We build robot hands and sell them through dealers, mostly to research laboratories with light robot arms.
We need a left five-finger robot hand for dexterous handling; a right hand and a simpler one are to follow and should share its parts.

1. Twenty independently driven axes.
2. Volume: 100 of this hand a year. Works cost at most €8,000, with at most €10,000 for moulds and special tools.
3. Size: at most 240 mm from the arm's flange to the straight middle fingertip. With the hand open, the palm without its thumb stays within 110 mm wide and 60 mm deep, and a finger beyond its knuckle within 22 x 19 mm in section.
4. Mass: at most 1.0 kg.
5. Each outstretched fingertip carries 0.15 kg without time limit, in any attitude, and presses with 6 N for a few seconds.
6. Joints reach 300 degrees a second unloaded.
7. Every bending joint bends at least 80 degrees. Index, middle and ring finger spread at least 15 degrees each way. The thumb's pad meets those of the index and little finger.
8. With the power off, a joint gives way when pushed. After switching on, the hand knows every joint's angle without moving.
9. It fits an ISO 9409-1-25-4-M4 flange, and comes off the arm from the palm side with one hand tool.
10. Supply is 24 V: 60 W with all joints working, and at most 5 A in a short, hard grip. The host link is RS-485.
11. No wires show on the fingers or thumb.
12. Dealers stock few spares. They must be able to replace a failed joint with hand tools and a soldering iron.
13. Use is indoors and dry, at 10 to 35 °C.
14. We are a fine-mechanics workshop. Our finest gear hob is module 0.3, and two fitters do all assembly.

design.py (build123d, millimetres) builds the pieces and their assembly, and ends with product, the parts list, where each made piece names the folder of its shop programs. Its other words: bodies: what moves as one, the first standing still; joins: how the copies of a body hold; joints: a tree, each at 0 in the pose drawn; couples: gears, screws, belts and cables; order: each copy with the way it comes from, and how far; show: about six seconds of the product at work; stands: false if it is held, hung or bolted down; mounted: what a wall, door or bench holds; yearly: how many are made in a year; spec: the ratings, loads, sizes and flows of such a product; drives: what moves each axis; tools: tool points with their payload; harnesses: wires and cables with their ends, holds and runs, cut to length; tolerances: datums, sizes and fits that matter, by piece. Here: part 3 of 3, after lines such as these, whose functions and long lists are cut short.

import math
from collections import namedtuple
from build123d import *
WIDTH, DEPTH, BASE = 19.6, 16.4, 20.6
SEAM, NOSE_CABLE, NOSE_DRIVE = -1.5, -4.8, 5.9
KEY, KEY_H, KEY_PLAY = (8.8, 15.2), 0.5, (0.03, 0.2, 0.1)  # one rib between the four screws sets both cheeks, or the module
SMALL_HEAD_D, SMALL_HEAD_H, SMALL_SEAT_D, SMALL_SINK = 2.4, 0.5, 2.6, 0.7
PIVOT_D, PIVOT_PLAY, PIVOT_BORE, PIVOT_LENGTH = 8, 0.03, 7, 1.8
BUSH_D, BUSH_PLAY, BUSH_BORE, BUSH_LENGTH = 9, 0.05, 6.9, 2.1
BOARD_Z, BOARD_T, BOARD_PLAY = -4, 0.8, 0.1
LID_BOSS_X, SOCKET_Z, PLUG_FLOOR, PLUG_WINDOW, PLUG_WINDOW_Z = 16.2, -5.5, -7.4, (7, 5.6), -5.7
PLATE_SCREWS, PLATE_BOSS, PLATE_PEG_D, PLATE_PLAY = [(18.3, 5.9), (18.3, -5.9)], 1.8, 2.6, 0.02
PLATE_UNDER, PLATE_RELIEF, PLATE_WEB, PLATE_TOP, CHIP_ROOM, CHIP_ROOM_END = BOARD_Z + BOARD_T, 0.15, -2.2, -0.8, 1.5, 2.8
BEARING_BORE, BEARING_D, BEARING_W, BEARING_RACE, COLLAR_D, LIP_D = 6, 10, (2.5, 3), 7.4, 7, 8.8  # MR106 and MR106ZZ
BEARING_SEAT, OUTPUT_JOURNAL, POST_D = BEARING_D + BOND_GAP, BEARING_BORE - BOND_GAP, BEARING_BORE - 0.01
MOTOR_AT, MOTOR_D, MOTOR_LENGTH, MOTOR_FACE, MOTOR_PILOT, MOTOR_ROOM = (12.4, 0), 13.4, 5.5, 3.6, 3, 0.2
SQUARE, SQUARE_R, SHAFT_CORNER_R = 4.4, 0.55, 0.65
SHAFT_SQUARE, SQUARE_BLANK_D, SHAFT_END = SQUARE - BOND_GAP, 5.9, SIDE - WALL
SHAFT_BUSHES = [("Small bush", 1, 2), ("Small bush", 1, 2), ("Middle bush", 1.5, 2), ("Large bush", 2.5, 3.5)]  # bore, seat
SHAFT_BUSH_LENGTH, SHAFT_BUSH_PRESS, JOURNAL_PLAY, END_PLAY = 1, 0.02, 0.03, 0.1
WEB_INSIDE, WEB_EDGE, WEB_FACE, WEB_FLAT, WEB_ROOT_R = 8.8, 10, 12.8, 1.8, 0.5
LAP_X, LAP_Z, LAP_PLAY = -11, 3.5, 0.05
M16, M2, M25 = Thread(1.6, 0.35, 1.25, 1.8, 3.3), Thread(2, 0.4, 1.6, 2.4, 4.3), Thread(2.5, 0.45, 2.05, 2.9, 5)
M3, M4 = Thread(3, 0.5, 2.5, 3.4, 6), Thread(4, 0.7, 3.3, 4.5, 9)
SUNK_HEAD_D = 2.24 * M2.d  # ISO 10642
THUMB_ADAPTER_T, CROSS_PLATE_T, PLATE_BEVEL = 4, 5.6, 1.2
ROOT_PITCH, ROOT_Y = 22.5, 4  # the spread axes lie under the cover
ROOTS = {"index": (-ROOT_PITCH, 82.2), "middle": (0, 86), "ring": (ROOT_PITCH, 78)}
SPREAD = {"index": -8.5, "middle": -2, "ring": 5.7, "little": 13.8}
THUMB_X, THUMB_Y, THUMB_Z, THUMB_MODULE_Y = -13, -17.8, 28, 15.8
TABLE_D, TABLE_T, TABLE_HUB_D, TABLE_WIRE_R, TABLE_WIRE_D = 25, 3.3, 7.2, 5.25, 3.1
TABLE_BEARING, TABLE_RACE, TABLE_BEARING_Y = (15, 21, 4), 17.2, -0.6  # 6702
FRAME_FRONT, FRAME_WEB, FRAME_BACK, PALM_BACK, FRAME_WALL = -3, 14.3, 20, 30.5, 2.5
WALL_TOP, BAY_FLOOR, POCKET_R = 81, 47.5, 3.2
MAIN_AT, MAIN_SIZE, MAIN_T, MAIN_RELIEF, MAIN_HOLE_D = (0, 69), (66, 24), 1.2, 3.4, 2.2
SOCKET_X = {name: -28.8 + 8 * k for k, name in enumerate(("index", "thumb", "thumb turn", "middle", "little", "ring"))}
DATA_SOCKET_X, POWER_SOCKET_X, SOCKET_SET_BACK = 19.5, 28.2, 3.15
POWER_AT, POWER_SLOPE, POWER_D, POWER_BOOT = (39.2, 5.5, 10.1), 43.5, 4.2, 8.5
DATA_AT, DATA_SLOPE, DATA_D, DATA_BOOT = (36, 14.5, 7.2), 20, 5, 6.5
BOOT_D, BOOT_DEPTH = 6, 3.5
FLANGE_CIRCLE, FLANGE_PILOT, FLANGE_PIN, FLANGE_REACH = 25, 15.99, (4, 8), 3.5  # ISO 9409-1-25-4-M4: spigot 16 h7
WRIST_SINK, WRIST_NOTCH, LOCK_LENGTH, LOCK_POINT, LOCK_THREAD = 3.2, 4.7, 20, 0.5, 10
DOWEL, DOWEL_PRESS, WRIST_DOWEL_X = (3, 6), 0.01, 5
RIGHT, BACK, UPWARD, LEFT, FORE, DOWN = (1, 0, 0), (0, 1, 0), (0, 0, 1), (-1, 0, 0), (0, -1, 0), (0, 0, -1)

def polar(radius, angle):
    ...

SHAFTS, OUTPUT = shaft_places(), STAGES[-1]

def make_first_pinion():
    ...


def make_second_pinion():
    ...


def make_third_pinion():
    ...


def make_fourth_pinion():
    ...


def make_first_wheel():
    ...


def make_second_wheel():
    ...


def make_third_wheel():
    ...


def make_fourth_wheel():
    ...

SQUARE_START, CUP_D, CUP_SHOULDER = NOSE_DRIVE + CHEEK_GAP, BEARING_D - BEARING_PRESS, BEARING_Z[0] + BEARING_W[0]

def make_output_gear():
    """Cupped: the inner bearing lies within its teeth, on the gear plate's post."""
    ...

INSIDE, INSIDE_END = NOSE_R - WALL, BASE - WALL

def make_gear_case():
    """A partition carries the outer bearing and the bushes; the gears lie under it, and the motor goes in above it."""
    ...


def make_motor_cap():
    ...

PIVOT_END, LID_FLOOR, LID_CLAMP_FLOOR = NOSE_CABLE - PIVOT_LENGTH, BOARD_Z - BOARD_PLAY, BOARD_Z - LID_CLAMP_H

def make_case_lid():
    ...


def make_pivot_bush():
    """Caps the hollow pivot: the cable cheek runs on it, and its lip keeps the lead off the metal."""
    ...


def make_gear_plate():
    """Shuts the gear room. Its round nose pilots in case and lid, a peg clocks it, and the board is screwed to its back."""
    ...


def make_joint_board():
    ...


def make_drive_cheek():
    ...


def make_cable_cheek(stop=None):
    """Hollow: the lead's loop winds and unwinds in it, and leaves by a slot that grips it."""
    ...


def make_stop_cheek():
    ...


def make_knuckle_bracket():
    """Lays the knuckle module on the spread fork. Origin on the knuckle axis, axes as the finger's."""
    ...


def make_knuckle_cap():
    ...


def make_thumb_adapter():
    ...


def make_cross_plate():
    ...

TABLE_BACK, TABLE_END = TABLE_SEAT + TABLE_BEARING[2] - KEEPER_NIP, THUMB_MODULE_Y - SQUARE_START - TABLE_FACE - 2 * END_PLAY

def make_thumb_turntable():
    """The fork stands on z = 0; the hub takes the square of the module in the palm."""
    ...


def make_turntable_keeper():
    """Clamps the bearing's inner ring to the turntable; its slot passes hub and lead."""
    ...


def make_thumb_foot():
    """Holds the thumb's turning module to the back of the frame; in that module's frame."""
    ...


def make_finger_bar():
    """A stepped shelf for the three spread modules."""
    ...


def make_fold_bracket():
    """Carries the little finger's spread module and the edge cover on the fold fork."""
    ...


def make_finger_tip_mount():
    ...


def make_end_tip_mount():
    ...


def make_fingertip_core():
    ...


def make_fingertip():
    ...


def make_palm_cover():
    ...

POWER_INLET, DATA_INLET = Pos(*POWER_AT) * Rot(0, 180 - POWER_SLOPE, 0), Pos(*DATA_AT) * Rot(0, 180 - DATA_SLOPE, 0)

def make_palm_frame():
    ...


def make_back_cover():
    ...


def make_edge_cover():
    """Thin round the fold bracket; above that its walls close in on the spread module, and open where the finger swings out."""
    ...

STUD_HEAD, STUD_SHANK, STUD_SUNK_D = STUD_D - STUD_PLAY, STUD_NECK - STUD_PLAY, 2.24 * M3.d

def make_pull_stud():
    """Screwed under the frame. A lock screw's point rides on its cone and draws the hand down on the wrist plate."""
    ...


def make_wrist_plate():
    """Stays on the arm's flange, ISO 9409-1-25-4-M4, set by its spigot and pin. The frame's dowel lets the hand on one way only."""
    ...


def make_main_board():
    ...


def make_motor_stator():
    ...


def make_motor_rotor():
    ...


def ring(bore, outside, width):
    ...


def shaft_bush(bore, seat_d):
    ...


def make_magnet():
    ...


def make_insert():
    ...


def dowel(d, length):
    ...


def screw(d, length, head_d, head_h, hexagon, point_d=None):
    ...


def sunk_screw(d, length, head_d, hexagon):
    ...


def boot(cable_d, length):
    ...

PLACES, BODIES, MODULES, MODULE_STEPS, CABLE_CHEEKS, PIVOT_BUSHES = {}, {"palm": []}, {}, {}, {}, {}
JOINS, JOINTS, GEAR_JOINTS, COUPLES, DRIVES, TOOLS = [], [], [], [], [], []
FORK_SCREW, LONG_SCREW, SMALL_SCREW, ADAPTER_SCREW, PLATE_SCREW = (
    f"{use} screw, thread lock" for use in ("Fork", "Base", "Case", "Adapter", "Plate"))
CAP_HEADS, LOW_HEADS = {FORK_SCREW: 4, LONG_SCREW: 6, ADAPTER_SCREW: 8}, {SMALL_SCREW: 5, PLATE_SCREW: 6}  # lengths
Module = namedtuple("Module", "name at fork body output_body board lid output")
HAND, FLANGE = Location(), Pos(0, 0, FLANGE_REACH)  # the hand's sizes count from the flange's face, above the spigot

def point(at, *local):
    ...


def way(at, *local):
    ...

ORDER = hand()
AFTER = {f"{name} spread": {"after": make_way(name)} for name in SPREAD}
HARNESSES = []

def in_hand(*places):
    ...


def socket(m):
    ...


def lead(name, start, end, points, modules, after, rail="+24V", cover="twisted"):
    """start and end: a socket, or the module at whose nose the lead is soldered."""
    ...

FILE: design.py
def palm_lead(name, end, points, modules, after="Main board-1"):
    number, threaded = list(SOCKET_X).index(name), isinstance(end, Module)
    start = {"board": "Main board-1", "ref": f"J{number + 3}", "keyed": "all six sockets carry the same bus", "after": "Main board-1"}
    lead(f"{name} lead", start | {"fitted_in_place": True} if threaded else start, end, points, modules, after,
         f"+24V_{number + 1}>+24V", "twisted" if threaded else "sleeve")


def wire_hand():
    plug_y, turn_z = FRAME_BACK + MAIN_T + 1.5, BAY_FLOOR + 2
    for name, (x, z) in ROOTS.items():
        spread, knuckle, middle, end = MODULES[name]
        socket_y, socket_x = ROOT_Y - SOCKET_Z, SOCKET_X[name]
        palm_lead(name, socket(spread), in_hand((socket_x, plug_y - 1, turn_z + 1.5), ((x + socket_x) / 2, 16, turn_z), (x, socket_y + 1, turn_z + 2)), 4, f"@{name}")
        in_bracket = [point(knuckle.at, *p) for p in ((12, -10.6, 0), (16, -10, 0), (21, -9.8, 0), (23.4, -6, 0), (24.2, -1.5, -3))]
        lead(f"{name} root lead", spread, socket(knuckle), in_bracket, 3, f"@{name} phalanges")
        for held, m, modules in ((knuckle, middle, 2), (middle, end, 1)):
            lead(f"{m.name} lead", held, socket(m), [], modules, f"@{m.name} drive side")
    for name in ("little", "thumb"):
        first, end = MODULES[name][2:]
        lead(f"{end.name} lead", end, socket(first), [], 1, f"@{first.name} drive side")

    fold, spread, first, _ = MODULES["little"]
    palm_lead("little", socket(fold), in_hand((5, plug_y, 48), (14, plug_y + 1, 43), (21.5, plug_y, 39.5)), 4)
    lead("palm edge lead", fold, socket(spread), in_hand((37.5, -3.4, 37), (42, -1.5, 35), (46, 3.5, 34.5)), 3, "@fold")
    # Two noses face each other here. Each end is soldered, and unsoldered, through its pivot bush while that cheek is off.
    lead("little root lead", spread, first, [point(spread.fork, -WEB_FACE - CROSS_PLATE_T / 2, -1.8, -1.8)], 2, PIVOT_BUSHES[spread.name])
    HARNESSES[-1]["ends"]["b"]["after"] = PIVOT_BUSHES[first.name]

    turn, swing, first, _ = MODULES["thumb"]
    palm_lead("thumb turn", socket(turn), in_hand((-11, plug_y, 50), (6, plug_y + 1, 47.5), (14, plug_y + 3, 42), (15, plug_y, 31), (12.5, 19.5, THUMB_Z)), 1)
    hole = [point(swing.fork, -WEB_FACE - depth, 0, -TABLE_WIRE_R) for depth in (TABLE_BACK + 1, TABLE_T, 0)]
    palm_lead("thumb", swing, in_hand((-21, plug_y, 42), (-23, 17, 33), (-23.5, 9, 26), (-18.5, 6, 21)) + hole, 3)
    lead("thumb root lead", first, socket(swing), [point(first.fork, -12.4, 0, -5.4), point(swing.at, BASE + 3.1, 1.8, -1.5)], 2, "Thumb adapter-1")
    HARNESSES[-1]["ends"]["a"]["after"] = "@thumb phalanges"


def host_cable(name, ref, inlet, d, kind, size, amps, cores, inside, outside):
    """From a plug on the main board out through a boot, which is bonded to jacket and frame. inside and outside: the free length, then points."""
    jacket, grip = -BOOT_DEPTH - 1, 1
    HARNESSES.append({
        "name": name, "after": "Main board-1",
        "ends": {"plug": {"board": "Main board-1", "ref": ref, "fitted_in_place": True},
                 "jacket": {"by": "strip", "at": point(inlet, 0, 0, jacket), "along": way(inlet, 0, 0, 1)},
                 "host": {"by": "open", "at": point(HAND, *outside[1]), "out": list(UPWARD)}},
        "holds": {"boot": {"by": f"{name} boot-1", "at": point(inlet, 0, 0, grip), "along": way(inlet, 0, 0, 1)}},
        "runs": [["plug", inside[0], *in_hand(*inside[1:]), "jacket", grip - jacket, "boot", outside[0], "host"]],
        "wires": [[net, f"plug.{pin}", f"jacket.{pin}", f"{size} {colour}", amps] for pin, (net, colour) in enumerate(cores, 1)],
        "cables": [{"kind": kind, "d": d, "from": "jacket", "to": "host",
                    "cores": [[net, str(pin), str(pin), colour, amps] for pin, (net, colour) in enumerate(cores, 1)]}]})


wire_hand()
host_cable("Power", "J1", POWER_INLET, POWER_D, "2x0.5 black cable", "AWG20 PTFE", 2.5, [("SUPPLY", "red"), ("GND", "black")],
           [56, [29, 24.7, 30], [28, 21, 15], [30, 11, 15]], [36, [57.6, POWER_AT[1], -20.7]])
host_cable("Data", "J2", DATA_INLET, DATA_D, "3x0.14 screened grey cable", "AWG26", 0.05, [("HOST_A", "yellow"), ("HOST_B", "white"), ("GND", "black")],
           [59, [DATA_SOCKET_X, 26.7, 40], [26, 26, 22], [31, 23, 16], [32, 17, 15]], [26.9, [40.8, DATA_AT[1], -20]])

if __name__ == "__main__":
    def copies(name, piece):
        return [place * piece for place in PLACES[name]]

    assembly = Compound(children=[
        *copies("Palm frame", make_palm_frame()),  # Palm frame
        *copies("Palm cover", make_palm_cover()),  # Palm cover
        *copies("Back cover", make_back_cover()),  # Back cover
        *copies("Edge cover", make_edge_cover()),  # Edge cover
        *copies("Wrist plate", make_wrist_plate()),  # Wrist plate

        *copies("Finger bar", make_finger_bar()),  # Finger bar
        *copies("Thumb foot", make_thumb_foot()),  # Thumb foot
        *copies("Thumb turntable", make_thumb_turntable()),  # Thumb turntable
        *copies("Turntable keeper", make_turntable_keeper()),  # Turntable keeper
        *copies("Thumb adapter", make_thumb_adapter()),  # Thumb adapter
        *copies("Fold bracket", make_fold_bracket()),  # Fold bracket
        *copies("Cross plate", make_cross_plate()),  # Cross plate
        *copies("Knuckle bracket", make_knuckle_bracket()),  # Knuckle bracket
        *copies("Knuckle cap", make_knuckle_cap()),  # Knuckle cap
        *copies("Finger tip mount", make_finger_tip_mount()),  # Finger tip mount
        *copies("End tip mount", make_end_tip_mount()),  # End tip mount
        *copies("Fingertip core", make_fingertip_core()),  # Fingertip core
        *copies("Fingertip", make_fingertip()),  # Fingertip
        *copies("Drive cheek", make_drive_cheek()),  # Drive cheek
        *copies("Cable cheek", make_cable_cheek()),  # Cable cheek
        *copies("Stop cheek", make_stop_cheek()),  # Stop cheek
        *copies("Pull stud", make_pull_stud()),  # Pull stud
        *copies("Motor cap", make_motor_cap()),  # Motor cap
        *copies("Gear case", make_gear_case()),  # Gear case
        *copies("Case lid", make_case_lid()),  # Case lid
        *copies("Pivot bush", make_pivot_bush()),  # Pivot bush
        *copies("Gear plate", make_gear_plate()),  # Gear plate
        *copies("First pinion", make_first_pinion()),  # First pinion
        *copies("Second pinion", make_second_pinion()),  # Second pinion
        *copies("Third pinion", make_third_pinion()),  # Third pinion
        *copies("Fourth pinion", make_fourth_pinion()),  # Fourth pinion
        *copies("First wheel", make_first_wheel()),  # First wheel
        *copies("Second wheel", make_second_wheel()),  # Second wheel
        *copies("Third wheel", make_third_wheel()),  # Third wheel
        *copies("Fourth wheel", make_fourth_wheel()),  # Fourth wheel
        *copies("Output gear", make_output_gear()),  # Output gear
        *copies("Joint board", make_joint_board()),  # Joint board
        *copies("Main board", make_main_board()),  # Main board
        *copies("Motor stator", make_motor_stator()),  # Motor stator
        *copies("Motor rotor", make_motor_rotor()),  # Motor rotor
        *copies("Encoder magnet", make_magnet()),  # Encoder magnet
        *copies("Bearing inner ring", ring(BEARING_BORE, BEARING_RACE, BEARING_W[1])),  # Bearing inner ring
        *copies("Bearing outer ring", ring(BEARING_RACE + 0.04, BEARING_D, BEARING_W[1])),  # Bearing outer ring
        *copies("Cup bearing inner ring", ring(BEARING_BORE, BEARING_RACE, BEARING_W[0])),  # Cup bearing inner ring
        *copies("Cup bearing outer ring", ring(BEARING_RACE + 0.04, BEARING_D, BEARING_W[0])),  # Cup bearing outer ring
        *copies("Small bush", shaft_bush(*SHAFT_BUSHES[1][1:])),  # Small bush
        *copies("Middle bush", shaft_bush(*SHAFT_BUSHES[2][1:])),  # Middle bush
        *copies("Large bush", shaft_bush(*SHAFT_BUSHES[3][1:])),  # Large bush
        *copies("Turntable bearing inner ring", ring(TABLE_BEARING[0], TABLE_RACE, TABLE_BEARING[2])),  # Turntable bearing inner ring
        *copies("Turntable bearing outer ring", ring(TABLE_RACE + 0.04, *TABLE_BEARING[1:])),  # Turntable bearing outer ring
        *copies(SMALL_SCREW, screw(M16.d, LOW_HEADS[SMALL_SCREW], SMALL_HEAD_D, SMALL_HEAD_H, 1.3)),  # Case screw, thread lock
        *copies(PLATE_SCREW, screw(M16.d, LOW_HEADS[PLATE_SCREW], SMALL_HEAD_D, SMALL_HEAD_H, 1.3)),  # Plate screw, thread lock
        *copies(FORK_SCREW, screw(M16.d, CAP_HEADS[FORK_SCREW], 3, 1.6, 1.5)),  # Fork screw, thread lock
        *copies(LONG_SCREW, screw(M16.d, CAP_HEADS[LONG_SCREW], 3, 1.6, 1.5)),  # Base screw, thread lock
        *copies(ADAPTER_SCREW, screw(M16.d, CAP_HEADS[ADAPTER_SCREW], 3, 1.6, 1.5)),  # Adapter screw, thread lock
        *copies("Cover screw", screw(M2.d, 6, 3.8, 2, 1.5)),  # Cover screw
        *copies("Edge screw", sunk_screw(M2.d, 5, SUNK_HEAD_D, 1.3)),  # Edge screw
        *copies("Palm screw", screw(M2.d, 10, 3.8, 2, 1.5)),  # Palm screw
        *copies("Bar screw, thread lock", screw(M25.d, 6, 4.5, 2.5, 2)),  # Bar screw, thread lock
        *copies("Wrist screw", screw(M25.d, LOCK_LENGTH, 4.5, 2.5, 2, LOCK_POINT)),  # Wrist screw
        *copies("Stud screw, thread lock", sunk_screw(M3.d, 12, STUD_SUNK_D, 2)),  # Stud screw, thread lock
        *copies("Dowel", dowel(*DOWEL)),  # Dowel
        *copies("Flange pin", dowel(*FLANGE_PIN)),  # Flange pin
        *copies("Insert", make_insert()),  # Insert
        *copies("Power boot", boot(POWER_D, POWER_BOOT)),  # Power boot
        *copies("Data boot", boot(DATA_D, DATA_BOOT)),  # Data boot
    ])

CASE_GREY, FORK_GREY = "#7d7c73 anodised aluminium", "#5a5953 anodised aluminium"
AL6061, AL7075, STAINLESS, ACETAL = "aluminium 6061-T6", "aluminium 7075-T6", "stainless steel 303", "acetal (POM)"
GEAR_STEEL, TOUGH_STEEL = "case-hardening steel 16MnCr5", "alloy steel 42CrMo4"  # 30 HRC as sold, where a bore is too small to grind
MADE = [
    (("Gear case", "Case lid", "Motor cap"), AL6061, CASE_GREY),
    (("Drive cheek", "Cable cheek", "Stop cheek", "Gear plate", "Knuckle bracket", "Thumb adapter", "Cross plate", "Fold bracket", "Turntable keeper"), AL7075, FORK_GREY),
    (("Knuckle cap", "Finger tip mount", "End tip mount", "Palm frame", "Finger bar", "Thumb foot"), AL6061, FORK_GREY),
    (("Thumb turntable",), AL7075, "#161616 anodised aluminium"),
    (("Wrist plate", "Fingertip core"), AL6061, "aluminium"),
    (("Pull stud",), STAINLESS, "steel"),
    (("Pivot bush",), ACETAL, "black plastic"),
    (("First pinion", "Second pinion", "Third pinion", "Fourth pinion", "Second wheel", "Third wheel", "Fourth wheel", "Output gear"), GEAR_STEEL, "steel"),
    (("First wheel",), TOUGH_STEEL, "steel"),
    (("Fingertip",), "silicone", "#e6ebe6 rubber"),
    (("Palm cover",), "PA12", "#e2e8e2 paint"),
    (("Edge cover",), "PA12", "#989c96 paint"),
    (("Back cover",), "PA12", "#45443f paint"),
    (("Joint board", "Main board"), "FR4", "green plastic"),
]
# The motor is of the common 1103 size, ordered wound for 24 V, on a flat base with its sensors and pins
MOTOR = "outer-rotor brushless motor 1103, 13.4 x 5.5, 24 V, 800 rpm/V, with two linear Hall sensors, thermistor, solder pins and pinion"
BEARING, CUP_BEARING, THIN_BEARING = "shielded ball bearing MR106ZZ 6x10x3", "ball bearing MR106 6x10x2.5", "thin-section ball bearing 6702 15x21x4"
# Every screw with thread lock in its name takes the low-strength kind.
BOUGHT = {
    "Motor stator": {"bought": MOTOR, "material": "steel", "finish": "steel", "grams": 2.1},
    "Motor rotor": {"bought": MOTOR, "material": "steel", "finish": "steel", "grams": 1.4},
    "Encoder magnet": {"bought": "encoder magnet 3 x 4, NdFeB, magnetised across", "material": "steel", "finish": "nickel", "grams": 0.21},
    "Bearing inner ring": {"bought": BEARING, "material": "steel", "finish": "steel", "grams": 0.25},
    "Bearing outer ring": {"bought": BEARING, "material": "steel", "finish": "steel", "grams": 0.45},
    "Cup bearing inner ring": {"bought": CUP_BEARING, "material": "steel", "finish": "steel", "grams": 0.2},
    "Cup bearing outer ring": {"bought": CUP_BEARING, "material": "steel", "finish": "steel", "grams": 0.35},
    "Turntable bearing inner ring": {"bought": THIN_BEARING, "material": "steel", "finish": "steel", "grams": 1.2},
    "Turntable bearing outer ring": {"bought": THIN_BEARING, "material": "steel", "finish": "steel", "grams": 2.4},
    **{name: {"bought": f"bronze bush {bore}x{d}x{SHAFT_BUSH_LENGTH}, CuSn8, bore H7 when fitted", "material": "phosphor bronze", "finish": "bronze"}
       for name, bore, d in SHAFT_BUSHES},
    **{name: {"bought": f"precision screw M1.6x{length}, low head 2.4 x 0.5", "material": "steel", "finish": "steel",
              "threads": [{"male": True, "d": M16.d, "pitch": M16.pitch, "from": [0, 0, 0], "to": [0, 0, -length]}]}
       for name, length in LOW_HEADS.items()},
    FORK_SCREW: {"bought": "ISO4762 M1.6x4", "finish": "steel"},
    LONG_SCREW: {"bought": "ISO4762 M1.6x6"},
    ADAPTER_SCREW: {"bought": "ISO4762 M1.6x8", "finish": "steel"},
    "Cover screw": {"bought": "ISO4762 M2x6"},
    "Edge screw": {"bought": "ISO10642 M2x5", "finish": "steel"},
    "Palm screw": {"bought": "ISO4762 M2x10"},
    "Bar screw, thread lock": {"bought": "ISO4762 M2.5x6"},
    "Wrist screw": {"bought": "socket cap screw M2.5x20 with 90 degree cone point, 12.9", "material": "steel", "finish": "steel",
                    "threads": [{"male": True, "d": M25.d, "pitch": M25.pitch, "from": [0, 0, 0], "to": [0, 0, 1 - LOCK_LENGTH]}]},
    "Stud screw, thread lock": {"bought": "ISO10642 M3x12"},
    "Dowel": {"bought": "ISO2338 3x6"},
    "Flange pin": {"bought": "ISO2338 4x8"},
    "Insert": {"bought": "INSERT M2x3"},
    "Power boot": {"bought": "strain relief grommet 6 x 4.2", "material": "rubber", "finish": "#1d2b55 rubber", "grams": 0.2},
    "Data boot": {"bought": "strain relief grommet 6 x 5", "material": "rubber", "finish": "#8f928e rubber", "grams": 0.2},
}

# What is held closer than milling usually is: the drive square, the gear train's bores, the pivot, and the ribs in their grooves.
CLOSE, GROUND, POSITION = 0.012, 0.003, 0.025


def flats(half, z, place=CLOSE):
    return [{"at": [round(v, 3) for v in (*polar(half, 90 * k), z)], "place": place} for k in range(4)]


def circle(d, z, size, at=(0, 0)):
    return {"at": [round(at[0] - d / 2, 3), round(at[1], 3), z], "size": size, "position": POSITION}


def flanks(x, z, play=0.0):
    return [{"at": [x, side * (KEY[0] + play) / 2, z], "place": CLOSE} for side in (-1, 1)]


def bush_seats(z):
    return [circle(d, z, "H7", at) for (_, _, d), at in zip(SHAFT_BUSHES, SHAFTS[1:])]


IN_RIB, IN_GROOVE = BASE + KEY_H / 2, KEY_H / 2 - WEB_FACE
TOLERANCES = {
    "Output gear": flats(SHAFT_SQUARE / 2, SQUARE_START + 1, GROUND),
    "Drive cheek": flats(SQUARE / 2, SQUARE_START + 1) + flanks(IN_GROOVE, LAP_Z, KEY_PLAY[0]),
    "Thumb turntable": flats(SQUARE / 2, TABLE_END - 1),
    "Gear case": [circle(2 * INSIDE, 0, "H7"), circle(BEARING_SEAT, MOTOR_FACE, "H7"), circle(MOTOR_PILOT, MOTOR_FACE - 0.5, "H7", MOTOR_AT),
                  circle(PLATE_PEG_D, PLATE_TOP - 0.3, "H8", PLATE_SCREWS[0]), *bush_seats(MOTOR_FACE - 0.5), *flanks(IN_RIB, LAP_Z)],
    "Gear plate": [circle(2 * INSIDE - PLATE_PLAY, SEAM + 0.3, "h7"), circle(POST_D, 0, [-0.012, 0.002]),
                   circle(PLATE_PEG_D - PLATE_PLAY, PLATE_TOP - 0.3, "h8", PLATE_SCREWS[0]), *bush_seats(PLATE_WEB - 0.4)],
    "Case lid": [circle(PIVOT_D - PIVOT_PLAY, PIVOT_END + 1, "h8"), *flanks(IN_RIB, BOARD_Z)],
    **{name: [circle(BUSH_D, PIVOT_END + 1, "H8"), *flanks(IN_GROOVE, BOARD_Z, KEY_PLAY[0])] for name in ("Cable cheek", "Stop cheek")},
}

OPEN = {joint["name"]: 0 for joint in JOINTS}
SPLAY = OPEN | {"index spread": -18, "middle spread": -5, "ring spread": 8, "little spread": 18, "thumb swing": -25, "thumb first joint": -20}
FIST = OPEN | {f"{name} {joint}": angle for name in ROOTS
               for joint, angle in (("spread", -SPREAD[name]), ("knuckle", 65), ("middle joint", 60), ("end joint", 40))} | {
    "little spread": -10, "little first joint": 65, "little end joint": 55, "thumb swing": 15, "thumb end joint": 30}
PINCH = OPEN | {"index spread": 6, "index knuckle": 77, "index middle joint": 23, "index end joint": 11,
                "thumb turn": -5, "thumb swing": 49, "thumb first joint": 36, "thumb end joint": 15}
OPPOSE = OPEN | {"palm fold": 38, "little spread": 8, "little first joint": 64, "little end joint": 28,
                 "thumb turn": 30, "thumb swing": 40, "thumb first joint": 37, "thumb end joint": 27}

product = {
    "name": "Five-finger robot hand, 20 axes, left",
    "yearly": 100,
    "pieces": {name: {"folder": name.lower().replace(" ", "_"), "material": material, "finish": finish}
               for names, material, finish in MADE for name in names} | BOUGHT,
    "bodies": BODIES,
    "joins": JOINS,
    "joints": [joint | AFTER.get(joint["name"], {}) for joint in JOINTS] + GEAR_JOINTS,
    "couples": COUPLES,
    "drives": DRIVES,
    "tools": TOOLS,
    "order": ORDER,
    "harnesses": HARNESSES,
    "show": [{"move": pose, "seconds": seconds}
             for pose, seconds in ((SPLAY, 0.7), (FIST, 1.3), (OPEN, 0.8), (PINCH, 1.1), (OPEN, 0.6), (OPPOSE, 1.1), (OPEN, 0.8))],
    "tolerances": {name: {"general": "ISO 2768-fH", "features": held} for name, held in TOLERANCES.items()},
    "spec": {"grams": 880, "volts": 24, "watts": 60, "mates": [["Wrist plate-1", f"PCD {FLANGE_CIRCLE}"]]},
    "stands": False,
    "mounted": ["Wrist plate-1"],
}
